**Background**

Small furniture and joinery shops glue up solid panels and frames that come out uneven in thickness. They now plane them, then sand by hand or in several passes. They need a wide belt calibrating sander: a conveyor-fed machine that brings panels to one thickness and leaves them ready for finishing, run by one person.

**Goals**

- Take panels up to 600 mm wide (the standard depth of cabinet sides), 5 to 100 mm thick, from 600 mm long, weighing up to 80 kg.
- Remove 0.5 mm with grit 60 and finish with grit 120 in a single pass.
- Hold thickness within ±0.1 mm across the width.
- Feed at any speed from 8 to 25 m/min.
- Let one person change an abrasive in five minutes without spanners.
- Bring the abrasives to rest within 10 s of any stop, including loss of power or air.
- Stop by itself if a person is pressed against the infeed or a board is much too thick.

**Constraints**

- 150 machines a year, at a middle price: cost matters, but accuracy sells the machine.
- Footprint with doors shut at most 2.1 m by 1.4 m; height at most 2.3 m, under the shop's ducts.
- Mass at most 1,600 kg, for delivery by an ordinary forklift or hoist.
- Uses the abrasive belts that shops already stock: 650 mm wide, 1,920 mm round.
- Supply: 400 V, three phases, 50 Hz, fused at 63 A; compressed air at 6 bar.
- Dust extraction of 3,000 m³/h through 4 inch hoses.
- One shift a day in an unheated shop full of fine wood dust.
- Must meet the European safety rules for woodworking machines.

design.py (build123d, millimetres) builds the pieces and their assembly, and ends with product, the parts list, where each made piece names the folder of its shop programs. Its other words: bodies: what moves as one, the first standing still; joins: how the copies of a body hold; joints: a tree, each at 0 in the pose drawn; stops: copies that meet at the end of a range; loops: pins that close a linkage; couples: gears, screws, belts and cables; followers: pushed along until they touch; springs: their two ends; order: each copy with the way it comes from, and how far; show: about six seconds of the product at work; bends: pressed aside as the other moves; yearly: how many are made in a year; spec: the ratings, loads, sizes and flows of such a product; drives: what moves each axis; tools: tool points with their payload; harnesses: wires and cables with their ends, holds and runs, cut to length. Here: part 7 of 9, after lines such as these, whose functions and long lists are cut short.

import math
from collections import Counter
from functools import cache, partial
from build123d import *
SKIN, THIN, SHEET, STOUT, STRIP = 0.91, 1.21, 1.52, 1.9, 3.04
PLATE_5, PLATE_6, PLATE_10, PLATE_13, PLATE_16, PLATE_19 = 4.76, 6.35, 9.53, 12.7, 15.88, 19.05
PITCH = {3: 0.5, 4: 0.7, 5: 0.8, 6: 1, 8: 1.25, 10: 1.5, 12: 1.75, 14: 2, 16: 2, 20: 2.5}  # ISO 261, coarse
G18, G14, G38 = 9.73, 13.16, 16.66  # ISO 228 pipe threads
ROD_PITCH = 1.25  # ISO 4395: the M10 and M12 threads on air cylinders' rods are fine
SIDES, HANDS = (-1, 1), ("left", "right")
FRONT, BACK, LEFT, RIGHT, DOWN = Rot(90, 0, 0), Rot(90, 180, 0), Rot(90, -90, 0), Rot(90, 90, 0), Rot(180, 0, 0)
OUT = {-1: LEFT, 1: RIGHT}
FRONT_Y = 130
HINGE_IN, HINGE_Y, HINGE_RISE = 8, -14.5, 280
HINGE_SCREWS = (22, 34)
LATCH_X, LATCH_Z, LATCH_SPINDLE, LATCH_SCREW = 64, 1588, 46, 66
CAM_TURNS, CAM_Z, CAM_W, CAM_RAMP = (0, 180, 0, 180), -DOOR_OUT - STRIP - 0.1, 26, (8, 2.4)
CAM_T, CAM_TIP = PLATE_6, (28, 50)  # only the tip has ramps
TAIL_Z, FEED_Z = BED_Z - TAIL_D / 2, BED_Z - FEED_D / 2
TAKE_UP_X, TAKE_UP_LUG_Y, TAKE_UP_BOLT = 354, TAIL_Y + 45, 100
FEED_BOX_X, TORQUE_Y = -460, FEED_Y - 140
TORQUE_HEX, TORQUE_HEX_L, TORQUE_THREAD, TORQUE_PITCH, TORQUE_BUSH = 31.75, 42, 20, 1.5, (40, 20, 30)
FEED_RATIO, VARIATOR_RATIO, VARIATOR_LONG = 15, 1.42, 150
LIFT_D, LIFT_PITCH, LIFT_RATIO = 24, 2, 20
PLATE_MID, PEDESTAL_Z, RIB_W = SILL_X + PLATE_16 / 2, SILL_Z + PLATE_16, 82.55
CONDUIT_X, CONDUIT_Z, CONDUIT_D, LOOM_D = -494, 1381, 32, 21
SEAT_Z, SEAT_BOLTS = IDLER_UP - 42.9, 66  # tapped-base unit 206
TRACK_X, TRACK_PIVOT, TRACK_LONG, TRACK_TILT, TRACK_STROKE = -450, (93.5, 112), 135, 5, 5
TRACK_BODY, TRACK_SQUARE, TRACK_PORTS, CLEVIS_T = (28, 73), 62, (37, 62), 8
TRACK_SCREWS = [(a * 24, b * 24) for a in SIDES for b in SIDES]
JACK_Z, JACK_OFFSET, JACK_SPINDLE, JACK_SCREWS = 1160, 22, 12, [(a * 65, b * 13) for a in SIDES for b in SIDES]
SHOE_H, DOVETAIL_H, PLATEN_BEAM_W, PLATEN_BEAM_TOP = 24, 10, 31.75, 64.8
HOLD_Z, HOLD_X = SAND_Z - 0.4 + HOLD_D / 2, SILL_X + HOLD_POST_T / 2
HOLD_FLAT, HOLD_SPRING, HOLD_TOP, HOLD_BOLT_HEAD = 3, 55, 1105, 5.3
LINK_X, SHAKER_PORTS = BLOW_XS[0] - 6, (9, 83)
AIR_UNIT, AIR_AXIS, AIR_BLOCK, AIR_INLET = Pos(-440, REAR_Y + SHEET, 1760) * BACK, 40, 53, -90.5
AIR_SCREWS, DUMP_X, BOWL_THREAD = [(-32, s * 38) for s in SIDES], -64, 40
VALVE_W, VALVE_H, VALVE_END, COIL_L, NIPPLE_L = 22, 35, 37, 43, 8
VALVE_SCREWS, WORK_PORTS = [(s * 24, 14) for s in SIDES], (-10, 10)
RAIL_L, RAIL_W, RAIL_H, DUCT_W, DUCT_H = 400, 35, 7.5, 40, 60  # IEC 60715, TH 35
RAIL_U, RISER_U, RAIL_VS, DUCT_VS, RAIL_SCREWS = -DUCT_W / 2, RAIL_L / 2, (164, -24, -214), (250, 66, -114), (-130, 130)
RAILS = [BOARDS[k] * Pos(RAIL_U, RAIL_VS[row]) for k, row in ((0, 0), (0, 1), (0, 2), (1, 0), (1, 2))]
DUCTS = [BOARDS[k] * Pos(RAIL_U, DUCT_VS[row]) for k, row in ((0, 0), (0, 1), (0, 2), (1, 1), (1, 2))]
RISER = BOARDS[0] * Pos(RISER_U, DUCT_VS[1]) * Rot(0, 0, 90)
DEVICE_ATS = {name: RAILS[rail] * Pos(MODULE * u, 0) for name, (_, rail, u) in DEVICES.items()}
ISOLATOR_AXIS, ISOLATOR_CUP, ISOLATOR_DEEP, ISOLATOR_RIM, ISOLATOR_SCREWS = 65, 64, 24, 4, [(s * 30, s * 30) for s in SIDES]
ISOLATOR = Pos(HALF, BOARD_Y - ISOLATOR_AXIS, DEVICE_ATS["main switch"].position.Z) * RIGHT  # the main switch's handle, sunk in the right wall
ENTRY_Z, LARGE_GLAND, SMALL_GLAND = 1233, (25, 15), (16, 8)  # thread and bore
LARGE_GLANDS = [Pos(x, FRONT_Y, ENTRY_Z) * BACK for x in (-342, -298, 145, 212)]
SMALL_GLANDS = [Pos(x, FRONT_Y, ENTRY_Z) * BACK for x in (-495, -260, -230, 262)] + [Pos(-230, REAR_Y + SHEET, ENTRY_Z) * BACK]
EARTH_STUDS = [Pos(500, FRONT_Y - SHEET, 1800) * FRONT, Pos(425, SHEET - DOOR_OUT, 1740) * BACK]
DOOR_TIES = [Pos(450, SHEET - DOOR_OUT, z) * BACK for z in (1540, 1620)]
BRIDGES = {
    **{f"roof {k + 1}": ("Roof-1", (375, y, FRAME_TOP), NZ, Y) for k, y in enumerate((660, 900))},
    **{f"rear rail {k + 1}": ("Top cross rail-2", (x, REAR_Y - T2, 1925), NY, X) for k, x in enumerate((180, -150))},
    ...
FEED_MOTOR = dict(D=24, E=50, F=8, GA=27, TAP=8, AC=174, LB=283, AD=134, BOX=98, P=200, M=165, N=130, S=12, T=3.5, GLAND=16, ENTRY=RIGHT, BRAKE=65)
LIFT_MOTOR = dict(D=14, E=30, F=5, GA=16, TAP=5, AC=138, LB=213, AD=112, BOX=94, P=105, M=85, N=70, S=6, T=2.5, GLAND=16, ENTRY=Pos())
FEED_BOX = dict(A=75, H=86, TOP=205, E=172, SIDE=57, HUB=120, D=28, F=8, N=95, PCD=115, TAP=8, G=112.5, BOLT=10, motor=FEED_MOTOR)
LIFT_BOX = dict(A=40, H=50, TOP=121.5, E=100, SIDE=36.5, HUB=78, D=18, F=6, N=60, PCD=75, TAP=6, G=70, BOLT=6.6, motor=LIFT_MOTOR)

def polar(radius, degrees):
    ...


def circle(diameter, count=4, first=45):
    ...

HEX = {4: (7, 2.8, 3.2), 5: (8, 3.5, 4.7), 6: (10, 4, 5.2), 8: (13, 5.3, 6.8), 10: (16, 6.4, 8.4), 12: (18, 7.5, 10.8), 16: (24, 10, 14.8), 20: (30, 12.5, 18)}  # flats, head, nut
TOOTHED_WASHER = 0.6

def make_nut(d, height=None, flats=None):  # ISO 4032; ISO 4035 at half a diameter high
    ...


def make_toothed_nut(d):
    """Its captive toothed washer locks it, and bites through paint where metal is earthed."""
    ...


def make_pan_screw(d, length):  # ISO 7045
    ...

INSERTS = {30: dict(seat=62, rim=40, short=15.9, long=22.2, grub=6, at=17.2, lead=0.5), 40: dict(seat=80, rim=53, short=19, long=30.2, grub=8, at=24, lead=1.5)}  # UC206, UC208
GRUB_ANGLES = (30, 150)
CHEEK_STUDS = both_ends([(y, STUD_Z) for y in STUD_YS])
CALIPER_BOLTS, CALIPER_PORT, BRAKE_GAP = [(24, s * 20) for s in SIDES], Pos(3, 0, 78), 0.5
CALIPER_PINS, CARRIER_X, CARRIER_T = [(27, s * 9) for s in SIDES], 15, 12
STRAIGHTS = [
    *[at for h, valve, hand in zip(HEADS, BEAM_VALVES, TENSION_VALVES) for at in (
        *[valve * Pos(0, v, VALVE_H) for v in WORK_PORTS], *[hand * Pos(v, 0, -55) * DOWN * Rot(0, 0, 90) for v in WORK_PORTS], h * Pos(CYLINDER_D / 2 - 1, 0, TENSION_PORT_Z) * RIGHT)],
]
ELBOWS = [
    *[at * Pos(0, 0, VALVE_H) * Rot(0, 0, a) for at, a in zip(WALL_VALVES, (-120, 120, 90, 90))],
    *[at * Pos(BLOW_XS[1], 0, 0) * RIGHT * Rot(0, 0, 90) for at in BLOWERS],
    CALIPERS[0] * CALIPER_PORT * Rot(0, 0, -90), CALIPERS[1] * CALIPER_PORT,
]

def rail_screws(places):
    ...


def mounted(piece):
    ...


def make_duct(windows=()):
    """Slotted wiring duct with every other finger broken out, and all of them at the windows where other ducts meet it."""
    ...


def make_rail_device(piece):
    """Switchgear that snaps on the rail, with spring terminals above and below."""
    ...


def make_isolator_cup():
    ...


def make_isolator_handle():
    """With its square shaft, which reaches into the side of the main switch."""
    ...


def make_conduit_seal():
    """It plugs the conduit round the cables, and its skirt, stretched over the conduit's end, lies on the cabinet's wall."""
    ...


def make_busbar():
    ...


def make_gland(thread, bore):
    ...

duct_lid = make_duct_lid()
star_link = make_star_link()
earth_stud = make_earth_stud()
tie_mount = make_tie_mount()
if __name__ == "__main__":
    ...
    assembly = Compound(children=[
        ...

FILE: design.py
        RISER * make_duct([v - DUCT_VS[1] for v in DUCT_VS]),  # Riser duct-1
        *[at * Pos(0, 0, DUCT_H) * duct_lid for at in [*DUCTS, RISER]],  # Duct lid
        *[at * Pos(0, 0, 1) * make_pan_screw(4, 10) for at in rail_screws(RAILS)],  # Pan screw M4x10
        *[at * Pos(0, 0, 2) * make_pan_screw(4, 10) for at in rail_screws([*DUCTS, RISER])],  # Pan screw M4x10
        *[at * make_rail_device("Main switch") for at in mounted("Main switch")],  # Main switch
        ISOLATOR * make_isolator_cup(),  # Isolator cup-1
        ISOLATOR * make_isolator_handle(),  # Isolator handle-1
        *[ISOLATOR * Pos(u, v, -SHEET) * DOWN * make_pan_screw(4, 5) for u, v in ISOLATOR_SCREWS],  # Pan screw M4x5
        Pos(CONDUIT_X, FRONT_Y - SHEET, CONDUIT_Z) * FRONT * make_conduit_seal(),  # Conduit seal-1
        *[at * make_rail_device("Earth block") for at in mounted("Earth block")],  # Earth block
        *[at * make_rail_device("Breaker 25 A") for at in mounted("Breaker 25 A")],  # Breaker 25 A
        *[at * make_rail_device("Breaker 16 A") for at in mounted("Breaker 16 A")],  # Breaker 16 A
        *[at * make_rail_device("Breaker 4 A") for at in mounted("Breaker 4 A")],  # Breaker 4 A
        *[at * make_rail_device("Breaker 1 A") for at in mounted("Breaker 1 A")],  # Breaker 1 A
        *[at * make_rail_device("Contactor") for at in mounted("Contactor")],  # Contactor
        *[at * make_rail_device("Star-delta timer") for at in mounted("Star-delta timer")],  # Star-delta timer
        *[at * make_rail_device("Current transformer") for at in mounted("Current transformer")],  # Current transformer
        *[at * make_rail_device("Safety relay") for at in mounted("Safety relay")],  # Safety relay
        *[at * make_rail_device("Power supply") for at in mounted("Power supply")],  # Power supply
        *[at * make_rail_device("Terminal strip") for at in mounted("Terminal strip")],  # Terminal strip
        DEVICE_ATS["supply breaker"] * make_busbar(),  # Busbar-1
        *[DEVICE_ATS[f"star {no}"] * star_link for no in (1, 2)],  # Star link
        *[at * make_gland(*LARGE_GLAND) for at in LARGE_GLANDS],  # Large gland
        *[at * Pos(0, 0, -SHEET) * DOWN * make_nut(25, 6, 32) for at in LARGE_GLANDS],  # Large gland nut
        *[at * make_gland(*SMALL_GLAND) for at in SMALL_GLANDS],  # Small gland
        *[at * Pos(0, 0, -SHEET) * DOWN * make_nut(16, 5, 22) for at in SMALL_GLANDS],  # Small gland nut
        *[at * earth_stud for at in EARTH_STUDS],  # Earth stud
        *[at * Pos(0, 0, 5) * make_toothed_nut(6) for at in EARTH_STUDS],  # Nut M6
        *[at * tie_mount for at in DOOR_TIES],  # Tie mount
    ])


# ---------------------------------------------------------------- Bill of materials
S235, S355, DC01, C45, FREE, IRON = "mild steel S235", "structural steel S355", "steel DC01", "steel C45", "free-cutting steel 11SMnPb30", "cast iron"
WHITE, GREEN, RED, GREY, DARK, BLACK_PAINT, MOTOR_BLUE = "#e9e7df paint", "#86d636 paint", "#d62c2c paint", "#4c535b paint", "#33373c paint", "#1b1b1d paint", "#48647c paint"
ZINC, YELLOW_ZINC, BLACK = "zinc steel", "#c8b060 zinc steel", "blackened steel"
FIRST_MOTOR_NAME = "four-pole motor, frame 160M on feet, terminal box at the side, 11 kW, 1460 rpm, 400/690 V"
SECOND_MOTOR_NAME = "four-pole motor, frame 132M on feet, 7.5 kW, 1450 rpm, 400/690 V"
FEED_MOTOR_NAME = "four-pole brake motor, frame 90L with B5 flange, 1.5 kW, 1420 rpm, 230/400 V, spring-applied three-phase brake of 16 N m on its terminals"
LIFT_MOTOR_NAME = "four-pole motor, frame 71 with B14 flange, 0.25 kW, 1370 rpm, 230/400 V"
FEED_WORM_BOX = "worm gearbox 075, ratio 15, bore 28, motor 90 B5, 200 N m"
LIFT_WORM_BOX = "worm gearbox 040, ratio 20, bore 18, motor 71 B14, double-ended worm, 39 N m"
VARIATOR = "planetary disc variator gearbox, 90 B5, 1.5 kW, 200 to 1000 rpm"
SEALED_6004, SEALED_6206 = "sealed ball bearing 6004-2RS, 20 x 42 x 12", "sealed ball bearing 6206-2RS, 30 x 62 x 16"
JACK = "worm gearbox with lead screw 12 and stop collar, self-locking jack, 0.2 mm a turn, 2.5 kN"
DRUM_INSERT = "sealed self-aligning insert ball bearing UC208 with spherical outer ring 80, shaft 40"
UNIT_206 = "bearing unit with grub-screw insert UC206, shaft 30: square flange UCF206, round flange UCFC206 or tapped-base pillow block UCPA206"
INDICATOR = "mechanical position indicator, hollow shaft, 0.2 a turn"
THRUST = "axial ball bearing 51108 with steel cage, bore 40, outside 60, 13 high"
TENSIONER = "idler sprocket 08B-1, 21 teeth, with ball bearing, bore 16"
ROD_END = "cylinder rod end ISO 8139, ball bore 12, tapped M12 x 1.25"
TRACKER = "compact air cylinder 50 x 5, outside thread M12 x 1.25, 1178 N at 6 bar"
SHAKER = "round air cylinder ISO 6432 25 x 25, rod M10 x 1.25, 295 N at 6 bar"
CALIPER = "floating disc brake caliper with spring cylinder, applies 1700 N, released by air at 4 bar"
HAND_VALVE = "hand valve 3/2 with detent, G1/4, panel mounted"
BANJO = "push-in banjo elbow G1/8 for 8 mm tube"
RUN_OFF = "limit switch with ceramic rod, 1 NC 1 NO, 240 V 3 A"
BUTTON = "industrial push button 22 mm, momentary, flush"
STOP = "emergency stop button 22 mm, 40 mm head, twist release"
TRACK_ROLLER = "yoke track roller NATR8, 8 x 24 x 15"
AIR_SET = "lockable dump valve and filter-regulator, G3/8, 0.5 to 8.5 bar"
HEAD_REGULATOR = "pressure regulator with gauge and non-return valve, G1/4 to 8 mm tube, 1 to 8 bar"
LIMIT_SWITCH = "limit switch EN 50047 with roller plunger, 1 NC 1 NO, 240 V 3 A"
ENCODER = "hollow-shaft incremental encoder 58, bore 14, 20 pulses, 24 V, with spring tether"
DUCT = "slotted wiring duct 40 x 60, 400 long"
SIDE_HANDLE = "recessed rotary handle for a main switch, with detents, brass thread inserts and 6 mm shaft, padlockable when off, IP65"


def made(folder, material, finish, **more):
    return {"folder": folder, "material": material, "finish": finish, **more}


def unit(name, material, finish, grams, **more):
    return {"bought": name, "material": material, "finish": finish, "grams": grams, **more}


def switchgear(piece, name, grams, finish="#b9bcbd plastic"):
    return {piece: (len(mounted(piece)), unit(f"{name}, for 35 mm rail", "PA6", finish, grams))}


def standard(name, finish=None):
    return {"bought": name, **({"finish": finish} if finish else {})}


def male(d, first, last, pitch=None):
    return {"male": True, "d": d, "pitch": pitch or PITCH[d], "from": first, "to": last}


def female(d, first, last, pitch=None):
    return {**male(d, first, last, pitch), "male": False}


def toothed_nut(d):
    return unit(f"hexagon nut M{d} with captive toothed lock washer", "steel", ZINC, {4: 1, 6: 3}[d], threads=[female(d, (0, 0, TOOTHED_WASHER), (0, 0, TOOTHED_WASHER + HEX[d][2]))])


def pipe_thread(thread, place, length, inside=True):
    """A port that runs in from its mouth, or a fitting's stud."""
    return {**male(thread, tuple(place.position), tuple((place * Pos(0, 0, -length)).position), 0.907 if thread == G18 else 1.337), "male": not inside}


def stud(thread, length):
    return [pipe_thread(thread, Pos(), length, False)]


def valve_ports(ports):
    return [pipe_thread(G14, at, 9) for at in (DOWN, *[Pos(0, v, VALVE_H) for v in ports])]


def side_threads(b):
    return [female(b["TAP"], (u, v, s * b["SIDE"]), (u, v, s * (b["SIDE"] - 2 * b["TAP"]))) for s in SIDES for u, v in circle(b["PCD"])]


def flange_threads(b):
    return [female(b["BOLT"], (b["A"] + u, b["G"], v), (b["A"] + u, b["G"] - 12, v)) for u, v in circle(b["motor"]["M"])]


def grub_threads(bore):
    size = INSERTS[bore]
    return [female(size["grub"], (*polar(bore / 2, a), size["at"]), (*polar(size["rim"] / 2, a), size["at"])) for a in GRUB_ANGLES]


GREASE_NIPPLE = unit("grease nipple DIN 71412 A, M6", "steel", ZINC, 3, threads=[male(6, (0, 0, 0), (0, 0, -5))])
SHOULDER_SCREW = unit("shoulder screw ISO 7379 8 x 10, M6", "steel", "blackened steel", 11, threads=[male(6, (0, 0, 0), (0, 0, -9.5))])
USES = {  # what a piece is used as: (copies, entry)
    # Frame and housing: one weldment
    "Post": (4, made("post", S235, WHITE)),
    "Foot": (4, made("foot", S235, WHITE)),
    "Foot plate": (4, made("foot_plate", S235, WHITE)),
    "Levelling foot": (4, unit("levelling foot M16 x 50 with hexagon tip, steel pad 50", "steel", ZINC, 170, threads=[male(16, (0, 0, 9), (0, 0, 50))])),
    "Levelling nut": (4, standard("ISO4032 M16")),
    "Base sheet": (1, made("base_sheet", DC01, WHITE)),
    "End rail": (2, made("end_rail", S235, WHITE)),
    "Cover rail": (2, made("cover_rail", S235, WHITE)),
    "Base rail": (2, made("base_rail", S235, WHITE)),
    "Motor bearer": (1, made("motor_bearer", S235, WHITE)),
    "Motor stud": (8, made("motor_stud", S235, "steel")),
    "Front shelf": (1, made("front_shelf", S235, WHITE)),
    "Rear shelf": (1, made("rear_shelf", S235, WHITE)),
    "Shelf apron": (4, made("shelf_apron", S235, WHITE)),
    "Wheel bracket": (2, made("wheel_bracket", S235, WHITE)),
    "Limit bar": (1, made("limit_bar", S235, WHITE)),
    "Sill": (2, made("sill", S235, WHITE)),
    "Guide pad": (4, made("guide_pad", S235, WHITE)),
    "Left sill plate": (1, made("left_sill_plate", S235, WHITE)),
    "Right sill plate": (1, made("right_sill_plate", S235, WHITE)),
    "Upright": (4, made("upright", S235, WHITE)),
    "Low side rail": (2, made("side_rail", S235, WHITE)),
    "Drive door rail": (1, made("side_rail", S235, WHITE)),
    "Door rail": (1, made("side_rail", S235, WHITE)),
    "Top side rail": (2, made("top_side_rail", S235, WHITE)),
    "Top cross rail": (2, made("top_cross_rail", S235, WHITE)),
    "Mid rail": (2, made("mid_rail", S235, WHITE)),
    "Eye boss": (4, made("eye_boss", S235, WHITE)),
    "Latch keeper": (2, made("latch_keeper", S235, WHITE)),
    "Roof": (1, made("roof", DC01, WHITE)),
    "Front wall": (1, made("front_wall", DC01, WHITE)),
    "Rear wall": (1, made("rear_wall", DC01, WHITE)),
    "Column": (2, made("column", DC01, WHITE)),
    "Guard tab": (2, made("guard_tab", S235, WHITE)),
    "Cabinet floor": (1, made("cabinet_floor", DC01, WHITE)),
    "Cabinet shell": (1, made("cabinet_shell", DC01, WHITE)),
    "Mullion": (1, made("mullion", S235, WHITE)),
    "Lintel": (1, made("lintel", S235, WHITE)),
    "Stile": (2, made("stile", S235, WHITE)),
    "Hinge pocket": (4, made("hinge_pocket", DC01, WHITE)),
    "Interlock tab": (2, made("interlock_tab", S235, WHITE)),
    "Bridge": (len(BRIDGES), made("bridge", S235, WHITE)),
    "Dust outlet": (4, made("dust_outlet", S235, WHITE)),
    "Hood flange": (2, made("hood_flange", DC01, WHITE)),
    "First hood front": (1, made("first_hood_front", DC01, WHITE)),
    "First hood back": (1, made("first_hood_back", DC01, WHITE)),
    "First hood end": (2, made("first_hood_end", DC01, WHITE)),
    "First hood web": (1, made("first_hood_web", DC01, WHITE)),
    "Second hood front": (1, made("second_hood_front", DC01, WHITE)),
    "Second hood back": (1, made("second_hood_back", DC01, WHITE)),
    "Second hood end": (2, made("second_hood_end", DC01, WHITE)),
    "Second hood web": (1, made("second_hood_web", DC01, WHITE)),
    "Eye bolt": (4, unit("eye bolt DIN580 M16, 700 kg, steel C15E, zinc-plated", "steel", ZINC, 273, threads=[male(16, (0, 0, 0), (0, 0, -27))])),
    # Covers, guard and doors
    "Rivet nut": (22, unit("blind rivet nut M6, flat head, sheet 0.5-3, steel", "steel", ZINC, 4.6, threads=[female(6, (0, 0, -4.7), (0, 0, -11.2))], set=True)),
    "Front cover": (1, made("front_cover", DC01, WHITE)),
    "Rear cover": (1, made("rear_cover", DC01, WHITE)),
    "Cover washer": (4, standard("ISO7089 M6")),
    "Cover screw": (8, standard("ISO4762 M6x16", BLACK)),
    "Side cover": (2, made("side_cover", DC01, WHITE)),
    "Side cover screw": (8, standard("ISO4762 M6x16", BLACK)),
    "Deck": (1, made("deck", DC01, WHITE)),
    "Deck grommet": (1, unit("rubber grommet 14 in a hole of 20", "rubber", "black rubber", 2)),
    "Pulley guard": (1, made("pulley_guard", DC01, GREY)),
    "Deck screw": (4, standard("ISO4762 M6x16", BLACK)),
    "Pulley guard screw": (2, standard("ISO4762 M6x16", BLACK)),
    "Stay screw": (2, standard("ISO7045 M5x10")),
    "Infeed guard": (1, made("infeed_guard", DC01, RED)),
    "Switch tab": (1, made("switch_tab", S235, WHITE)),
    "Thickness switch": (1, unit(LIMIT_SWITCH, "PA6-GF30", "#d8b820 plastic", 70)),
    "Thickness plunger": (1, unit(LIMIT_SWITCH, "steel", "bright steel", 10)),
    "Thickness switch screw": (2, standard("ISO4762 M4x40", BLACK)),
    "Guard washer": (2, standard("ISO7089 M8")),
    "Guard screw": (2, standard("ISO4762 M8x20", BLACK)),
    "Left door": (1, made("left_door", DC01, WHITE)),
    "Right door": (1, made("right_door", DC01, WHITE)),
    "Side door": (2, made("side_door", DC01, WHITE)),
    "Front door bar": (4, made("front_door_bar", S235, WHITE)),
    "Front door post": (4, made("front_door_post", S235, WHITE)),
    "Side door bar": (4, made("side_door_bar", S235, WHITE)),
    "Side door post": (4, made("side_door_post", S235, WHITE)),
    "Front door seal": (2, unit("self-adhesive soft EPDM foam strip 10 x 6.35, 2.5 m", "foam", "black foam", 20)),
    "Side door seal": (2, unit("self-adhesive soft EPDM foam strip 10 x 6.35, 3.8 m", "foam", "black foam", 30)),
    "Door switch": (2, unit("coded magnetic safety switch 88 x 25, 24 V 0.4 A, with cable", "PBT", "#c8281e plastic", 90)),
    "Door switch screw": (4, standard("ISO7045 M4x20")),
    "Door magnet": (2, unit("coded magnet 88 x 25", "PBT", "#c8281e plastic", 45)),
    "Door magnet screw": (4, standard("ISO7045 M4x20")),
    "Door magnet nut": (4, toothed_nut(4)),
    "Hinge arm": (4, unit("concealed cabinet hinge, pin 5", "steel", ZINC, 35, threads=[female(5, (HINGE_IN - SHEET, u, 0), (-2, u, 0)) for u in HINGE_SCREWS])),
    "Hinge leaf": (4, unit("concealed cabinet hinge, pin 5", "mild steel", WHITE, 35)),
    "Hinge screw": (8, standard("ISO7045 M5x10")),
    "Bullet pin": (4, unit("lift-off weld hinge 13 x 80 with flats, lower half with pin 8", "mild steel", WHITE, 52)),
    "Bullet socket": (4, unit("lift-off weld hinge 13 x 80 with flats, upper half for pin 8", "mild steel", WHITE, 29)),
    "Latch case": (4, unit("flush cabinet latch 145 x 36 with key-locked push button", "zinc", "chrome", 160, threads=[female(4, (0, s * LATCH_SCREW, 0), (0, s * LATCH_SCREW, 4.2)) for s in SIDES])),
    "Latch button": (4, unit("flush cabinet latch 145 x 36 with key-locked push button", "ABS", "#4f8f9c plastic", 5)),
    "Latch handle": (4, unit("flush cabinet latch 145 x 36 with key-locked push button", "zinc", "chrome", 70, threads=[female(5, (0, 0, CAM_Z - CAM_T + 0.3), (0, 0, CAM_Z + 9))])),

    "Latch screw": (8, standard("ISO7045 M4x5")),
    "Latch cam": (4, made("latch_cam", S355, ZINC)),
    "Cam screw": (4, standard("ISO7045 M5x10")),
    # Controls
    "Control plate": (1, made("control_plate", "aluminium 5052-H32", "#2f74d0 paint")),
    "Panel screw": (6, standard("ISO7045 M4x10")),
    "Panel nut": (6, toothed_nut(4)),
    "Meter case": (3, unit("moving-iron panel ammeter 48 x 48, 5 A, 500 V, with a slide-in motor scale", "ABS", "#2c3036 plastic", 60)),
    "Meter dial": (3, unit("moving-iron panel ammeter 48 x 48, 5 A, 500 V, with a slide-in motor scale", "ABS", "white plastic", 5)),
    "Meter clip": (3, unit("panel clip frame for a 45 x 45 cut-out", "PA6", "black plastic", 5)),
    "Controller": (1, unit("thickness position controller with keypad, 24 V 6 W", "ABS", "#3a3a40 plastic", 420)),
    "Controller keys": (1, unit("thickness position controller with keypad, 24 V 6 W", "PC", "#d8d8d4 plastic", 15)),
    "Controller display": (1, unit("thickness position controller with keypad, 24 V 6 W", "PC", "#a8947c plastic", 15)),
    "Controller clip": (1, unit("panel clip frame for a 128 x 100 cut-out", "PA6", "black plastic", 15)),
    "Button bezel": (9, unit(BUTTON, "zinc", "chrome", 12, threads=[male(22, (0, 0, 0), (0, 0, -16), 1.5)])),
    "Green button": (6, unit(BUTTON, "PC", "#17a866 plastic", 3)),
    "Red button": (3, unit(BUTTON, "PC", "#d9243a plastic", 3)),
    "Stop bezel": (2, unit(STOP, "PA6", "yellow plastic", 14, threads=[male(22, (0, 0, 0), (0, 0, -16), 1.5)])),
    "Stop mushroom": (2, unit(STOP, "PC", "#e8202a plastic", 14)),
    "Contact block": (11, unit("contact block with fixing ring 22 mm, 1 NO + 1 NC, 240 V 3 A", "PA6", "black plastic", 30, threads=[female(22, (0, 0, 0), (0, 0, -15), 1.5)])),
    "Supply gland": (1, unit("cable gland M32 x 1.5", "PA6", "black plastic", 35, threads=[male(32, (0, 0, 0), (0, 0, -11), 1.5)])),
    "Gland nut": (1, unit("gland lock nut M32 x 1.5", "PA6", "black plastic", 6, threads=[female(32, (0, 0, 0), (0, 0, 7), 1.5)])),
    # Table and conveyor
    "Bed": (1, made("bed", S235, "steel")),
    "Bed rib": (5, made("bed_rib", S235, GREEN)),
    "Cheek": (2, made("cheek", S235, GREEN, threads=[female(d, (-PLATE_16 / 2, y, z), (PLATE_16 / 2, y, z), pitch)
                                                           for d, pitch, places in ((8, PITCH[8], CHEEK_STUDS), (TORQUE_THREAD, TORQUE_PITCH, [(TORQUE_Y, FEED_Z)])) for y, z in places])),
    "Cheek screw": (20, standard("ISO4762 M8x30", BLACK)),
    "Take-up lug": (2, made("take_up_lug", S235, GREEN)),
    "Take-up screw": (2, standard("ISO4017 M12x100")),
    "Take-up nut": (2, standard("ISO4035 M12")),
    "Bearer": (2, made("bearer", S235, GREEN)),
    "Bearer screw": (8, standard("ISO4762 M8x30", BLACK)),
    "Guide bar": (4, made("guide_bar", C45, "steel")),
    "Guide bar screw": (8, standard("ISO4762 M8x20", BLACK)),
    "Guide plate": (4, made("guide_plate", IRON, DARK)),
    "Guide plate screw": (8, standard("ISO4017 M12x65", BLACK)),
    "Guide wiper": (4, made("guide_wiper", "felt", "grey felt")),
    "Guide nipple": (4, GREASE_NIPPLE),
    "Conveyor belt": (1, unit("endless rubber conveyor belt 640 x 3140 x 8, patterned", "rubber", "#a4a6a6 rubber", 16000, flexible=True)),
    "Edge roller": (2, unit(TRACK_ROLLER, "bearing steel 100Cr6", "bright steel", 30)),
    "Edge roller race": (2, unit(TRACK_ROLLER, "bearing steel 100Cr6", "bright steel", 12)),
    "Edge roller sleeve": (2, made("edge_roller_sleeve", FREE, ZINC)),
    "Edge roller screw": (2, standard("ISO4762 M8x65", BLACK)),
    "Tail tube": (1, made("tail_tube", S235, "steel")),
    "Tail hub": (2, made("tail_hub", S235, "steel")),
    "Tail axle": (1, made("tail_axle", C45, "steel", threads=[female(12, (s * TAKE_UP_X, -15, 0), (s * TAKE_UP_X, 15, 0)) for s in SIDES])),
    "Tail bearing inner": (2, unit(SEALED_6206, "bearing steel 100Cr6", "bright steel", 80)),
    "Tail bearing outer": (2, unit(SEALED_6206, "bearing steel 100Cr6", "bright steel", 120)),
    "Feed tube": (1, made("feed_tube", S235, "steel")),
    "Feed cover": (1, made("feed_cover", "rubber NR", "black rubber")),
    "Feed disc": (2, made("feed_disc", S235, "steel")),
    "Feed shaft": (1, made("feed_shaft", S355, "steel")),
    "Feed bearing": (2, unit(UNIT_206, "cast iron", "#5a6e78 paint", 790)),
    "Feed bearing outer": (2, unit(UNIT_206, "bearing steel 100Cr6", "bright steel", 170)),
    "Feed bearing inner": (2, unit(UNIT_206, "bearing steel 100Cr6", "bright steel", 140, threads=grub_threads(30))),
    "Feed bearing grub": (4, standard("ISO4026 M6x6", BLACK)),
    "Feed bearing screw": (8, standard("ISO4762 M10x25", BLACK)),
    "Support roller": (2, made("support_roller", S235, "chrome")),
    "Support axle": (2, made("support_axle", C45, ZINC)),
    "Support bearing inner": (4, unit(SEALED_6004, "bearing steel 100Cr6", "bright steel", 28)),
    "Support bearing outer": (4, unit(SEALED_6004, "bearing steel 100Cr6", "bright steel", 41)),
    "Support screw": (4, standard("ISO4762 M8x25", BLACK)),
    "Nose": (2, made("nose", DC01, GREEN)),
    "Nose end": (2, made("nose_end", DC01, GREEN)),
    "Nose tube": (1, made("nose_tube", S235, GREEN)),
    "Left skirt": (1, made("left_skirt", DC01, GREEN)),
    "Right skirt": (1, made("right_skirt", DC01, GREEN)),
    "Rear skirt": (1, made("rear_skirt", DC01, GREEN)),
    "Drive skirt": (1, made("drive_skirt", DC01, GREEN)),
    "Short stud": (4, made("short_stud", FREE, ZINC, threads=[male(8, (0, 0, -2.5), (0, 0, -12))])),
    "Skirt stud": (4, made("skirt_stud", FREE, ZINC, threads=[male(8, (0, 0, -2.5), (0, 0, -12))])),
    "Skirt screw": (8, standard("ISO4017 M8x16", BLACK)),
    "Weld nut": (4, unit("hexagon weld nut DIN 929 M6", "mild steel", GREEN, 3, threads=[female(6, (0, 0, 0), (0, 0, 5))])),
    "Nose pin": (4, SHOULDER_SCREW),
    "Trip switch": (1, unit(LIMIT_SWITCH, "PA6-GF30", "#d8b820 plastic", 70)),
    "Trip plunger": (1, unit(LIMIT_SWITCH, "steel", "bright steel", 10)),
    "Trip switch screw": (2, standard("ISO4762 M4x40", BLACK)),
    "Trip switch nut": (2, toothed_nut(4)),
    "Feed box case": (1, unit(FEED_WORM_BOX, "aluminium", MOTOR_BLUE, 5400, threads=side_threads(FEED_BOX) + flange_threads(FEED_BOX))),
    "Feed box wheel": (1, unit(FEED_WORM_BOX, "bronze", "steel", 1200)),
    "Feed box worm": (1, unit(FEED_WORM_BOX, "steel", "steel", 1080)),
    "Feed key": (1, unit("parallel key DIN 6885 A 8 x 7 x 80", C45, "steel", 34)),
    "Feed washer": (1, made("pivot_washer", S235, ZINC)),
    "Feed end screw": (1, standard("ISO4017 M10x25")),
    "Torque arm": (1, made("torque_arm", S235, DARK)),
    "Torque arm screw": (4, standard("ISO4762 M8x20", BLACK)),
    "Torque bush": (1, unit("rubber-metal bush 20 x 40 x 30", "rubber", "black rubber", 85)),
    "Torque pin": (1, made("torque_pin", C45, ZINC, threads=[male(TORQUE_THREAD, (0, 0, -3), (0, 0, -15), TORQUE_PITCH)])),
    "Variator case": (1, unit(VARIATOR, "cast iron", MOTOR_BLUE, 15000, threads=[female(10, (u, v, -VARIATOR_LONG), (u, v, 12 - VARIATOR_LONG)) for u, v in circle(FEED_MOTOR["M"])])),
    "Variator output": (1, unit(VARIATOR, "steel", "steel", 1680)),
    "Variator sun": (1, unit(VARIATOR, "steel", "steel", 1200)),
    "Variator knob": (1, unit(VARIATOR, "bakelite", "black plastic", 200)),
    "Variator bolt": (4, standard("ISO4017 M10x25")),
    "Feed motor case": (1, unit(FEED_MOTOR_NAME, "aluminium", MOTOR_BLUE, 18500)),
    "Feed motor shaft": (1, unit(FEED_MOTOR_NAME, C45, "steel", 1350)),
    "Feed motor bolt": (4, standard("ISO4017 M10x20")),
    # Lift
    "Lift housing": (4, made("lift_housing", IRON, DARK)),
    "Lift housing screw": (16, standard("ISO4762 M8x25", BLACK)),
    "Grease nipple": (4, GREASE_NIPPLE),
    "Thrust seat": (4, unit(THRUST, "bearing steel 100Cr6", "bright steel", 75)),
    "Thrust washer": (4, unit(THRUST, "bearing steel 100Cr6", "bright steel", 45)),
    "Lift nut": (4, made("lift_nut", "bronze CuSn12", "bronze", threads=[female(LIFT_D, (0, 0, 25), (0, 0, 67), LIFT_PITCH)])),
    "Nut key": (4, unit("parallel key DIN 6885 A 8 x 7 x 20", C45, "steel", 8)),
    "Nut sprocket": (4, unit("sprocket 08B-1, 21 teeth, bore 40, keyway 8", C45, "blackened steel", 480)),
    "Nut circlip": (4, unit("external circlip DIN 471 40 x 1.75", "spring steel", "blackened steel", 6, flexible=True)),
    "Lift screw": (4, made("lift_screw", S355, "steel", threads=[male(LIFT_D, (0, 0, -30), (0, 0, -255), LIFT_PITCH)])),
    "Lift flange": (4, made("lift_flange", S235, "steel")),
    "Lift flange screw": (16, standard("ISO4762 M8x25", BLACK)),
    "Boot": (4, unit("rubber bellows boot 28 x 54, 60 to 200 long", "rubber", "black rubber", 60, flexible=True)),
    "Chain": (1, unit("roller chain 08B-1, simplex, 264 pitches", "steel", "grey steel", 2340)),
    "Lift box case": (1, unit(LIFT_WORM_BOX, "aluminium", MOTOR_BLUE, 1380, threads=side_threads(LIFT_BOX))),
    "Lift box wheel": (1, unit(LIFT_WORM_BOX, "bronze", "steel", 310)),
    "Lift box worm": (1, unit(LIFT_WORM_BOX, "steel", "steel", 276)),
    "Lift box screw": (4, standard("ISO4762 M6x20", BLACK)),
    "Lift motor case": (1, unit(LIFT_MOTOR_NAME, "aluminium", MOTOR_BLUE, 4900, threads=[female(6, (u, v, 0), (u, v, -11)) for u, v in circle(LIFT_MOTOR["M"])])),
    "Lift motor shaft": (1, unit(LIFT_MOTOR_NAME, C45, "steel", 1100)),
    "Lift motor bolt": (4, standard("ISO4017 M6x16", BLACK)),
    "Pinion shaft": (1, made("pinion_shaft", C45, "steel")),
    "Pinion key": (1, unit("parallel key DIN 6885 A 6 x 6 x 90", C45, "steel", 25)),
    "Pinion": (1, unit("sprocket 08B-1, 21 teeth, bore 18, keyway 6", C45, "blackened steel", 690)),
    "Pinion spacer": (1, made("pinion_spacer", FREE, "steel")),
    "Pinion circlip": (2, unit("external circlip DIN 471 18 x 1.2", "spring steel", "blackened steel", 1.1, flexible=True)),
    "Tensioner sprocket": (1, unit(TENSIONER, C45, "blackened steel", 260)),
    "Tensioner race": (1, unit(TENSIONER, "bearing steel 100Cr6", "bright steel", 50)),
    "Tensioner spacer": (1, made("tensioner_spacer", FREE, ZINC)),
    "Tensioner bolt": (1, standard("ISO4017 M16x65")),
    "Tensioner nut": (1, standard("ISO4032 M16")),
    "Wheel shaft": (1, made("wheel_shaft", C45, ZINC)),
    "Wheel spring": (1, made("wheel_spring", "spring steel", "steel")),
    "Clutch shaft": (1, made("clutch_shaft", C45, ZINC)),
    "Clutch screw": (1, standard("ISO4026 M6x6", BLACK)),
    "Wheel bush": (1, unit("sintered bronze bush 14 x 20 x 25", "sintered bronze", "bronze", 27)),
    "Handwheel": (1, unit("lobed solid handwheel 100, bore 14 with set screw", "bakelite", "#18201c plastic", 280, threads=[female(6, (0, 6, -38), (0, 18, -38))])),
    "Handwheel screw": (1, standard("ISO4026 M6x6", BLACK)),
    "Striker": (1, made("striker", S235, ZINC)),
    "Striker screw": (2, standard("ISO4762 M6x16", BLACK)),
    "Limit switch": (2, unit(LIMIT_SWITCH, "PA6-GF30", "#d8b820 plastic", 70)),
    "Limit plunger": (2, unit(LIMIT_SWITCH, "steel", "bright steel", 10)),
    "Limit switch screw": (4, standard("ISO4762 M4x40", BLACK)),
    "Encoder case": (1, unit(ENCODER, "aluminium", "black anodised aluminium", 180)),
    "Encoder hub": (1, unit(ENCODER, "steel", "bright steel", 100, threads=[female(4, (0, 7, 42.5), (0, 12, 42.5))])),
    "Encoder grub": (1, standard("ISO4026 M4x4", BLACK)),
    "Encoder screw": (2, standard("ISO4762 M4x12", BLACK)),
    # Heads: beams, pedestals and locks
    "Beam": (2, made("beam", S235, GREY)),
    "Beam plug": (2, made("beam_plug", S235, GREY)),
    "Cover tab": (4, made("cover_tab", S235, GREY)),
    "Beam cover": (2, made("beam_cover", S235, GREY)),
    "Beam cover screw": (4, standard("ISO7045 M6x10")),
    "First foot": (1, made("first_foot", S235, GREY)),
    "Second foot": (1, made("second_foot", S235, GREY)),
    "Head screw": (8, standard("ISO4017 M12x30")),
    "Head dowel": (4, standard("ISO2338 8x30")),
    "First pedestal": (1, made("first_pedestal", S235, GREY)),
    "Second pedestal": (1, made("second_pedestal", S235, GREY)),
    "First rib": (2, made("first_rib", S235, GREY)),
    "Second rib": (2, made("second_rib", S235, GREY)),
    "First end plate": (1, made("first_end_plate", S235, GREY)),
    "Second end plate": (1, made("second_end_plate", S235, GREY)),
    "End plate screw": (8, standard("ISO4017 M12x30")),
    "End plate dowel": (4, standard("ISO2338 8x30")),
    "Lock lug": (2, made("lock_lug", S235, GREY)),
    "Lock anchor": (2, made("lock_anchor", C45, YELLOW_ZINC)),
    "Anchor screw": (4, standard("ISO4762 M8x30", BLACK)),
    "Lock spacer": (2, made("lock_spacer", C45, YELLOW_ZINC)),
    "Lock lever": (2, unit("adjustable clamping lever M12 x 70, lever 92 mm, zinc", "zinc", "#e8542a paint", 250, threads=[male(12, (0, 0, 0), (0, 0, -70))])),
    "T-nut": (2, unit("T-slot nut DIN 508 M12 x 14", "steel", BLACK, 35, threads=[female(12, (0, 0, -8), (0, 0, 8))])),
    "Front conduit": (1, unit("corrugated PA conduit 32, 180 long", "PA6", "black plastic", 25, flexible=True)),
    "Rear conduit": (1, unit("corrugated PA conduit 32, 210 long", "PA6", "black plastic", 30, flexible=True)),
    "Junction box": (1, unit("conduit junction box 170 x 46 x 50", "aluminium", "black paint", 250)),
    "Junction screw": (2, standard("ISO4762 M5x60", BLACK)),
    # Drums, rollers and platen
    "Drum shaft": (2, made("drum_shaft", S355, "steel")),
    "Steel drum": (1, made("steel_drum", S355, "steel")),
    "Steel drum disc": (2, made("steel_drum_disc", S235, "steel")),
    "Drum core": (1, made("drum_core", S235, "steel")),
    "Drum core disc": (2, made("drum_core_disc", S235, "steel")),
    "Drum cover": (1, made("drum_cover", "rubber NBR", "#8a2c22 rubber")),
    "Eccentric": (4, made("eccentric", S355, BLACK)),
    "Drum bearing outer": (4, unit(DRUM_INSERT, "bearing steel 100Cr6", "bright steel", 350)),
    "Drum bearing inner": (4, unit(DRUM_INSERT, "bearing steel 100Cr6", "bright steel", 290, threads=grub_threads(40))),
    "Dog screw": (6, unit("dog-point set screw ISO 4028 M8 x 12 with locking patch", "steel", BLACK, 3, threads=[male(8, (0, 0, 0), (0, 0, -8))])),
    "Eccentric screw": (12, standard("ISO4762 M10x25", BLACK)),
    "Idler tube": (3, made("idler_tube", S235, "steel")),
    "Idler disc": (6, made("idler_disc", S235, "steel")),
    "Idler shaft": (2, made("idler_shaft", S355, "steel")),
    "Rear roller shaft": (1, made("rear_roller_shaft", S355, "steel")),
    "Idler bearing": (4, unit(UNIT_206, "cast iron", "#5a6e78 paint", 900, threads=[female(14, (s * SEAT_BOLTS / 2, -42.9, 0), (s * SEAT_BOLTS / 2, -24.9, 0)) for s in SIDES])),
    "Idler bearing outer": (4, unit(UNIT_206, "bearing steel 100Cr6", "bright steel", 170)),
    "Idler bearing inner": (4, unit(UNIT_206, "bearing steel 100Cr6", "bright steel", 140, threads=grub_threads(30))),
    "Idler bearing grub": (8, standard("ISO4026 M6x6", BLACK)),
    "Idler bearing screw": (8, standard("ISO4762 M14x25", BLACK)),
    "Rear bearing": (2, unit(UNIT_206, "cast iron", "#5a6e78 paint", 1000)),
    "Rear bearing outer": (2, unit(UNIT_206, "bearing steel 100Cr6", "bright steel", 170)),
    "Rear bearing inner": (2, unit(UNIT_206, "bearing steel 100Cr6", "bright steel", 140, threads=grub_threads(30))),
    "Rear bearing grub": (4, standard("ISO4026 M6x6", BLACK)),
    "Rear bearing screw": (8, standard("ISO4762 M10x25", BLACK)),
    "Jack case": (2, unit(JACK, "steel", YELLOW_ZINC, 900)),
    "Jack worm": (2, unit(JACK, "steel", "steel", 65, threads=[female(4, (0, 4.8, 25), (0, 8, 25))])),
    "Jack spindle": (2, unit(JACK, "steel", "steel", 110, threads=[male(JACK_SPINDLE, (0, 0, -16), (0, 0, 20))])),
    "Jack nut": (2, standard("ISO4035 M12")),
    "Jack screw": (8, standard("ISO4762 M6x20", BLACK)),
    "Setting shaft": (1, made("setting_shaft", FREE, "steel")),
    "Setting shaft screw": (1, standard("ISO4026 M4x4", BLACK)),
    "Counter case": (1, unit(INDICATOR, "PA6-GF30", "#e8542a plastic", 40)),
    "Counter hub": (1, unit(INDICATOR, "steel", BLACK, 25)),
    "Dial": (1, made("dial", "aluminium 6061-T6", "black anodised aluminium")),
    "Dial screw": (1, standard("ISO4026 M6x6", BLACK)),
    "Platen beam": (1, made("platen_beam", S235, "blackened steel", threads=[female(JACK_SPINDLE, (s * PLATE_MID, 0, PLATEN_BEAM_TOP), (s * PLATE_MID, 0, PLATEN_BEAM_TOP - 22)) for s in SIDES])),
    "Platen shoe": (1, made("platen_shoe", "aluminium 6061-T6", "aluminium")),
    "Platen felt": (1, made("platen_felt", "felt", "white felt")),
    "Graphite cloth": (1, unit("graphite slip cloth 95 x 670 x 1", "fabric", "dark grey fabric", 70, flexible=True)),
    "Cloth strip": (1, made("cloth_strip", S235, ZINC)),
    "Cloth screw": (5, standard("ISO7045 M4x10")),
    "Shoe knob": (1, unit("star knob 25, M5x25 stud, DIN 6336", "bakelite", "black plastic", 12, threads=[male(5, (0, 0, 0), (0, 0, -25))])),
    "First abrasive": (1, unit("abrasive belt 650 x 1920, grit 60, cloth", "fabric", "#5c3a34 fabric", 1500, flexible=True)),
    "Second abrasive": (1, unit("abrasive belt 650 x 1920, grit 120, cloth", "fabric", "#6a504a fabric", 1200, flexible=True)),
    # Tension and tracking
    "Tension cylinder": (2, made("tension_cylinder", IRON, BLACK_PAINT)),
    "Cylinder cap": (2, made("cylinder_cap", IRON, BLACK_PAINT)),
    "Cylinder screw": (8, standard("ISO4762 M8x120", BLACK)),
    "Ram": (2, made("ram", C45, "chrome")),
    "Piston": (2, made("piston", IRON, "steel")),
    "Piston circlip": (2, unit("circlip DIN 471 45 x 1.75", "spring steel", BLACK, 8, flexible=True)),
    "Ram buffer": (2, unit("polyurethane buffer ring 52 x 78 x 5, 90 Shore A", "rubber PU", "#b87a28 rubber", 16)),
    "Piston seal": (2, standard("ORING 83x3.5")),
    "Ram seal": (2, standard("ORING 45x3")),
    "Ram wiper": (2, standard("ORING 50x3")),
    "Cradle beam": (2, made("cradle_beam", S235, GREY)),
    "Cradle boss": (2, made("cradle_boss", S235, GREY)),
    "Cradle cheek": (4, made("cradle_cheek", S235, GREY)),
    "Cradle seat": (4, made("cradle_seat", S235, GREY)),
    "Cradle apron": (2, made("cradle_apron", S235, GREY)),
    "Ram cam": (2, made("ram_cam", S235, GREY)),
    "Pivot bush": (4, unit("sintered bronze flanged bush 35 x 41 x 25", "sintered bronze", "bronze", 70)),
    "Pivot washer": (2, made("pivot_washer", S235, ZINC)),
    "Pivot bolt": (2, standard("ISO4017 M10x20")),
    "Tension valve": (2, unit(HAND_VALVE, "aluminium", "aluminium", 220, threads=[pipe_thread(G14, Pos(v, 0, -55) * DOWN, 10) for v in WORK_PORTS])),
    "Valve knob": (2, unit(HAND_VALVE, "bakelite", "black plastic", 25)),
    "Valve screw": (4, standard("ISO7045 M4x10")),
    "Trim block": (2, made("trim_block", IRON, BLACK_PAINT)),
    "Trim block washer": (8, standard("ISO7089 M8")),
    "Trim block screw": (8, standard("ISO4762 M8x25", BLACK)),
    "Trim plunger": (2, made("trim_plunger", C45, "blackened steel", threads=[female(12, (0, 0, -10), (0, 0, 22))])),
    "Trim key bolt": (2, standard("ISO4017 M8x16", BLACK)),
    "Trim spindle": (2, made("trim_spindle", FREE, "blackened steel", threads=[male(12, (0, 0, -17), (0, 0, 14))])),
    "Trim cover": (2, made("trim_cover", S235, BLACK_PAINT)),
    "Trim cover screw": (4, standard("ISO4762 M4x12", BLACK)),
    "Trim knob": (2, unit("fluted knob 54, bore 12 with set screw", "bakelite", "black plastic", 70, threads=[female(6, (0, 5, 8), (0, 15, 8))])),
    "Trim knob screw": (2, standard("ISO4026 M6x6", BLACK)),
    "Pivot eye bolt": (2, unit("fine-pitch hexagon bolt ISO 8676 M12 x 1.25 x 45, 8.8", "steel", BLACK, 55, threads=[male(12, (0, 0, 0), (0, 0, -45), ROD_PITCH)])),
    "Pivot eye nut": (2, standard("ISO4035 M12x1.25")),
    "Pivot eye": (2, unit(ROD_END, "steel", ZINC, 81, threads=[female(12, (0, 0, -50), (0, 0, -28), ROD_PITCH)])),
    "Pivot ball": (2, unit(ROD_END, "steel", "bright steel", 26)),
    "Clevis": (2, made("clevis", S235, BLACK_PAINT)),
    "Clevis screw": (8, standard("ISO4762 M6x20", BLACK)),
    "Clevis pin": (2, made("clevis_pin", FREE, ZINC)),
    "Clevis circlip": (2, unit("E-ring circlip DIN 6799 size 9", "spring steel", "blackened steel", 1.1)),
    "Tracking cylinder": (2, unit(TRACKER, "aluminium", "aluminium", 400, threads=[*[female(6, (u, v, TRACK_BODY[0]), (u, v, TRACK_BODY[0] + 14)) for u, v in TRACK_SCREWS], *[female(G18, (-36, 0, z), (-28, 0, z), 0.907) for z in TRACK_PORTS]])),
    "Tracking rod": (2, unit(TRACKER, "steel", "chrome", 170, threads=[male(12, (0, 0, TRACK_LONG - 56), (0, 0, TRACK_LONG - 32), ROD_PITCH)])),
    "Tracking nut": (2, standard("ISO4035 M12x1.25")),
    "Tracking eye": (2, unit(ROD_END, "steel", ZINC, 81, threads=[female(12, (0, 0, -50), (0, 0, -28), ROD_PITCH)])),
    "Tracking ball": (2, unit(ROD_END, "steel", "bright steel", 26)),
    "Tracking spacer": (2, made("tracking_spacer", FREE, "blackened steel")),
    "Tracking bolt": (2, standard("ISO4017 M12x65", BLACK)),
    "Tracking bolt nut": (4, standard("ISO4035 M12")),
    "Banjo stud": (4, unit(BANJO, "brass", "nickel", 14, threads=[male(G18, (0, 0, 0), (0, 0, -6), 0.907)])),
    "Banjo body": (4, unit(BANJO, "PBT", "black plastic", 6)),
    "First sensor arm": (1, made("first_sensor_arm", S235, GREY)),
    "Second sensor arm": (1, made("second_sensor_arm", S235, GREY)),
    "Sensor arm screw": (4, standard("ISO4762 M6x16", BLACK)),
    "Edge sensor": (2, unit("photoelectric sensor 22 x 50 x 30, background suppression, 10 to 70 mm, PNP 24 V", "ABS", "#55585a plastic", 60, threads=[female(4, (0, s * 19, 0), (0, s * 19, 11)) for s in SIDES])),
    "Edge sensor screw": (4, standard("ISO4762 M4x12", BLACK)),
    "Run-off switch": (4, unit(RUN_OFF, "zinc", "#30485c paint", 130)),
    "Run-off rod": (4, unit(RUN_OFF, "porcelain", "white ceramic", 15)),
    "Run-off screw": (8, standard("ISO4762 M4x40", BLACK)),
    "Ram switch": (2, unit(LIMIT_SWITCH, "PA6-GF30", "#d8b820 plastic", 70)),
    "Ram plunger": (2, unit(LIMIT_SWITCH, "steel", "bright steel", 10)),
    "Ram switch screw": (4, standard("ISO4762 M4x40", BLACK)),
    # Belt blowers
    "First hanger": (2, made("first_hanger", S235, GREY)),
    "Second hanger": (2, made("second_hanger", S235, GREY)),
    "Hanger foot": (4, made("hanger_foot", S235, GREY)),
    "Shaker lug": (2, made("shaker_lug", S235, GREY)),
    "Spool": (8, made("spool", "PA6 cast", "#d8d4c0 plastic")),
    "Spool screw": (8, unit("shoulder screw ISO 7379 10 x 25, M8", "steel", "blackened steel", 28, threads=[male(8, (0, 0, 0), (0, 0, -11))])),
    "Blower pipe": (2, made("blower_pipe", S235, ZINC)),
    "Blower plug": (2, made("blower_plug", S235, ZINC)),
    "Nozzle": (42, unit("brass air nozzle M5, bore 0.6", "brass", "brass", 4, threads=[male(5, (0, 0, 0), (0, 0, -3))])),
    "Shaker link": (2, made("shaker_link", S235, GREY)),
    "Link nut": (2, standard("ISO7040 M8", BLACK)),
    "Shaker cylinder": (2, unit(SHAKER, "aluminium", "aluminium", 190, threads=[male(22, (0, 0, 0), (0, 0, 22), 1.5), *[pipe_thread(G18, Pos(-15, 0, -z) * LEFT, 7) for z in SHAKER_PORTS]])),
    "Shaker rod": (2, unit(SHAKER, "steel", "chrome", 90, threads=[male(10, (0, 0, 68), (0, 0, 90), ROD_PITCH)])),
    "Shaker nut": (2, unit("cylinder nose nut M22 x 1.5", "steel", ZINC, 25, threads=[female(22, (0, 0, 0), (0, 0, 8), 1.5)])),
    "Shaker rod nut": (4, standard("ISO4035 M10x1.25", BLACK)),
    # Hold-down rollers
    "Hold-down bracket": (8, made("hold_down_bracket", IRON, GREY)),
    "Hold-down screw": (16, standard("ISO4017 M10x25")),
    "Hold-down tube": (4, made("hold_down_tube", S235, "steel")),
    "Infeed cover": (1, made("infeed_cover", "rubber NR", "#5e2426 rubber")),
    "Hold-down cover": (3, made("hold_down_cover", "rubber NR", "#5e2426 rubber")),
    "Hold-down axle": (4, made("hold_down_axle", C45, "steel", threads=[female(8, (s * HOLD_X, 0, HOLD_FLAT), (s * HOLD_X, 0, -9)) for s in SIDES])),
    "Hold-down bearing inner": (8, unit(SEALED_6004, "bearing steel 100Cr6", "bright steel", 28)),
    "Hold-down bearing outer": (8, unit(SEALED_6004, "bearing steel 100Cr6", "bright steel", 41)),
    "Hold-down spring": (8, made("hold_down_spring", "spring steel", "blackened steel")),
    "Hold-down bolt": (8, standard("ISO4017 M8x100")),
    "Hold-down nut": (8, standard("ISO7040 M8", BLACK)),
    # Sanding drives
    "First motor plate": (1, made("first_motor_plate", S235, DARK)),
    "Second motor plate": (1, made("second_motor_plate", S235, DARK)),
    "Lower motor nut": (8, standard("ISO4035 M16")),
    "Upper motor nut": (8, standard("ISO4032 M16")),
    "First motor case": (1, unit(FIRST_MOTOR_NAME, "cast iron", MOTOR_BLUE, 81650)),
    "First motor shaft": (1, unit(FIRST_MOTOR_NAME, C45, "steel", 33350, threads=[female(16, (0, 0, 110), (0, 0, 74))])),
    "Second motor case": (1, unit(SECOND_MOTOR_NAME, "aluminium", MOTOR_BLUE, 37630)),
    "Second motor shaft": (1, unit(SECOND_MOTOR_NAME, C45, "steel", 15370, threads=[female(12, (0, 0, 80), (0, 0, 53))])),
    "First motor bolt": (4, standard("ISO4017 M12x30")),
    "Second motor bolt": (4, standard("ISO4017 M10x25")),
    "First pulley": (1, made("first_pulley", IRON, DARK)),
    "Second pulley": (1, made("second_pulley", IRON, DARK)),
    "Drum pulley": (2, made("drum_pulley", IRON, DARK)),
    "Drum key": (2, unit("parallel key DIN 6885 A 10 x 8 x 40", C45, "steel", 24)),
    "Large end washer": (1, made("large_end_washer", S235, ZINC)),
    "Large end bolt": (1, standard("ISO4017 M16x35")),
    "End washer": (3, made("end_washer", S235, ZINC)),
    "End bolt": (3, standard("ISO4017 M12x30")),
    "First V-belt": (1, unit("banded wedge belt 3 x SPA 2057 Lw", "rubber", "black rubber", 900, flexible=True)),
    "Second V-belt": (1, unit("banded wedge belt 3 x SPA 2082 Lw", "rubber", "black rubber", 900, flexible=True)),
    "Brake disc": (2, made("brake_disc", S235, "steel")),
    "Brake disc screw": (8, standard("ISO4762 M8x20", BLACK)),
    "First brake post": (1, made("first_brake_post", S235, DARK)),
    "Second brake post": (1, made("second_brake_post", S235, DARK)),
    "Caliper": (2, unit(CALIPER, "cast iron", "#c8a020 paint", 2300, threads=[pipe_thread(G14, CALIPER_PORT, 12)])),
    "Caliper carrier": (2, unit(CALIPER, "steel", ZINC, 200, threads=[female(10, (u, v, 0), (u, v, CARRIER_T)) for u, v in CALIPER_BOLTS])),
    "Brake pad": (2, unit(CALIPER, "steel", "grey steel", 120)),
    "Caliper bolt": (4, standard("ISO4017 M10x20")),
    # Air supply and hoses
    "Air unit": (1, unit(AIR_SET, "aluminium", "aluminium", 560, threads=[
        *[pipe_thread(G38, Pos(x, 0, AIR_AXIS) * OUT[s], 13) for s, x in zip(SIDES, (AIR_INLET, AIR_BLOCK / 2))],
        pipe_thread(G18, Pos(0, 0, AIR_AXIS + AIR_BLOCK / 2), 8), female(BOWL_THREAD, (0, -20, AIR_AXIS), (0, -11, AIR_AXIS), 2)])),
    "Filter bowl": (1, unit(AIR_SET, "PC", "clear", 70, threads=[male(BOWL_THREAD, (0, 0, 20), (0, 0, 12), 2)])),
    "Regulator knob": (1, unit(AIR_SET, "acetal (POM)", "black plastic", 20)),
    "Air gauge": (1, unit("pressure gauge 42, back entry G1/8, to 10 bar", "ABS", "white plastic", 50, threads=stud(G18, 7))),
    "Dump knob": (1, unit(AIR_SET, "acetal (POM)", "#d62c2c plastic", 20)),
    "Air unit screw": (2, standard("ISO4762 M6x16", BLACK)),
    "Air unit nut": (2, toothed_nut(6)),
    "Wall grommet": (1, unit("rubber grommet 14 in a hole of 20", "rubber", "black rubber", 2)),
    "Manifold": (1, made("manifold", "aluminium 6061-T6", "aluminium")),
    "Manifold screw": (2, standard("ISO7045 M6x10")),
    "Pressure switch": (3, unit("pressure switch G1/4, closes above its setting of 1 to 10 bar, 42 V 2 A, with cable", "brass", "brass", 90, threads=stud(G14, 9))),
    "Nipple": (4, unit("swivel double nipple G1/4", "brass", "nickel", 18, threads=[pipe_thread(G14, at, 7, False) for at in (Pos(), Pos(0, 0, NIPPLE_L) * DOWN)])),
    "Brake valve": (2, unit("solenoid valve 3/2, normally closed, G1/4, 24 V 3 W", "aluminium", "aluminium", 200, threads=valve_ports([0]))),
    "Blower valve": (2, unit("solenoid valve 3/2, normally closed, G1/4, 24 V 3 W", "aluminium", "aluminium", 200, threads=valve_ports([0]))),
    "Tracking valve": (2, unit("solenoid valve 5/2, spring return, G1/4, 24 V 3 W", "aluminium", "aluminium", 220, threads=valve_ports(WORK_PORTS))),
    "Tracking valve screw": (4, standard("ISO4762 M4x40", BLACK)),
    "Straight fitting": (len(STRAIGHTS), unit("push-in fitting G1/4 for 8 mm tube", "brass", "nickel", 16, threads=stud(G14, 7))),
    "Head regulator": (2, unit(HEAD_REGULATOR, "PBT", "black plastic", 55, threads=stud(G14, 7))),
    "Head regulator knob": (2, unit(HEAD_REGULATOR, "PBT", "#2c62b0 plastic", 5)),
    "Elbow": (len(ELBOWS), unit("push-in swivel elbow G1/4 for 8 mm tube", "PBT", "black plastic", 20, threads=stud(G14, 6))),
    "Main elbow": (2, unit("push-in swivel elbow G3/8 for 12 mm tube", "PBT", "black plastic", 40, threads=stud(G38, 6))),
    "Shaker elbow": (4, unit("push-in swivel elbow G1/8 for 8 mm tube", "PBT", "black plastic", 14, threads=stud(G18, 6))),
    "Twin elbow": (2, unit("push-in swivel twin elbow G1/4 for 8 mm tube", "PBT", "black plastic", 28, threads=stud(G14, 6))),
    "Tee": (4, unit("push-in union tee for 8 mm tube", "PBT", "black plastic", 12)),
    "Beam grommet": (1, unit("rubber grommet 22 in a hole of 29", "rubber", "black rubber", 5)),
    "Cable grommet": (6, unit("rubber grommet 14 in a hole of 20, for a 6.4 wall", "rubber", "black rubber", 3)),
    # Cabinet
    "Mounting plate": (2, made("mounting_plate", S235, ZINC)),
    "Plate boss": (8, made("plate_boss", S235, WHITE)),
    "Plate screw": (8, standard("ISO7045 M6x10")),
    "DIN rail": (len(RAILS), unit("top-hat rail IEC 60715, 35 x 7.5, slotted, 400 long", "steel", ZINC, 125)),
    "Duct": (len(DUCTS), unit(DUCT, "PVC", "#8d9294 plastic", 120)),
    "Riser duct": (1, unit(DUCT, "PVC", "#8d9294 plastic", 100)),
    "Duct lid": (len(DUCTS) + 1, unit("lid for wiring duct 40, 400 long", "PVC", "#8d9294 plastic", 38)),
    "Rail screw": (10, standard("ISO7045 M4x10")),
    "Duct screw": (12, standard("ISO7045 M4x10")),
    **switchgear("Main switch", "main switch and circuit breaker, 3 poles, 400 V 40 A, with side drive", 480, "#3b3d40 plastic"),
    "Isolator cup": (1, unit(SIDE_HANDLE, "PA6-GF30", "#f0c419 plastic", 60, threads=[female(4, (u, v, 0), (u, v, ISOLATOR_RIM)) for u, v in ISOLATOR_SCREWS])),
    "Isolator handle": (1, unit(SIDE_HANDLE, "PA6-GF30", "#c8281e plastic", 90)),
    "Isolator screw": (2, standard("ISO7045 M4x5")),
    "Conduit seal": (1, unit("conduit end seal 32 for ten cables, IP65", "rubber", "black rubber", 12)),
    **switchgear("Earth block", "earth terminal block, 3 ways, 10 mm2", 120, "#9bbf30 plastic"),
    **switchgear("Breaker 25 A", "motor circuit breaker with overload trip, 400 V, 20 to 25 A", 360),
    **switchgear("Breaker 16 A", "motor circuit breaker with overload trip, 400 V, 11 to 16 A", 360),
    **switchgear("Breaker 4 A", "motor circuit breaker with overload trip, 400 V, 2.8 to 4 A", 340),
    **switchgear("Breaker 1 A", "motor circuit breaker with overload trip, 400 V, 0.7 to 1 A", 330),
    **switchgear("Contactor", "contactor 400 V 17 A, 3 poles, 1 NO + 1 NC, coil 24 V 6 W", 580),
    **switchgear("Star-delta timer", "star-delta timer 24 V, 1 to 20 s", 110),
    **switchgear("Current transformer", "current transformer with wound primary, 25 A to 5 A", 250, "black plastic"),
    **switchgear("Safety relay", "safety relay 24 V with monitored reset, contacts 5 A", 190, "#f0c419 plastic"),
    **switchgear("Power supply", "power supply, two-phase 400 V to 24 V 5 A, current limited", 650, "aluminium"),
    **switchgear("Terminal strip", "strip of 8 four-conductor terminals, to 4 mm2, 800 V 24 A", 110, "#8d9294 plastic"),
    "Busbar": (1, unit("plug-in three-phase comb busbar 63 A for 5 breakers, with feeder terminal 25 mm2", "PA6", "#b9bcbd plastic", 190)),
    "Star link": (2, unit("plug-in star-point link for contactors, 3 poles", "PA6", "black plastic", 15)),
    "Large gland": (len(LARGE_GLANDS), unit("cable gland M25 x 1.5", "PA6", "black plastic", 20, threads=[male(25, (0, 0, 0), (0, 0, -9), 1.5)])),
    "Large gland nut": (len(LARGE_GLANDS), unit("gland lock nut M25 x 1.5", "PA6", "black plastic", 4, threads=[female(25, (0, 0, 0), (0, 0, 6), 1.5)])),
    "Small gland": (len(SMALL_GLANDS), unit("cable gland M16 x 1.5", "PA6", "black plastic", 9, threads=[male(16, (0, 0, 0), (0, 0, -9), 1.5)])),
    "Small gland nut": (len(SMALL_GLANDS), unit("gland lock nut M16 x 1.5", "PA6", "black plastic", 2, threads=[female(16, (0, 0, 0), (0, 0, 5), 1.5)])),
    "Earth stud": (2, unit("earthing weld stud M6 x 12 with collar", "steel", "copper", 7, threads=[male(6, (0, 0, 4), (0, 0, 16))])),
    "Earth nut": (2, toothed_nut(6)),
    "Tie mount": (len(DOOR_TIES), unit("self-adhesive cable tie mount 28 x 28", "PA6", "white plastic", 2)),
}
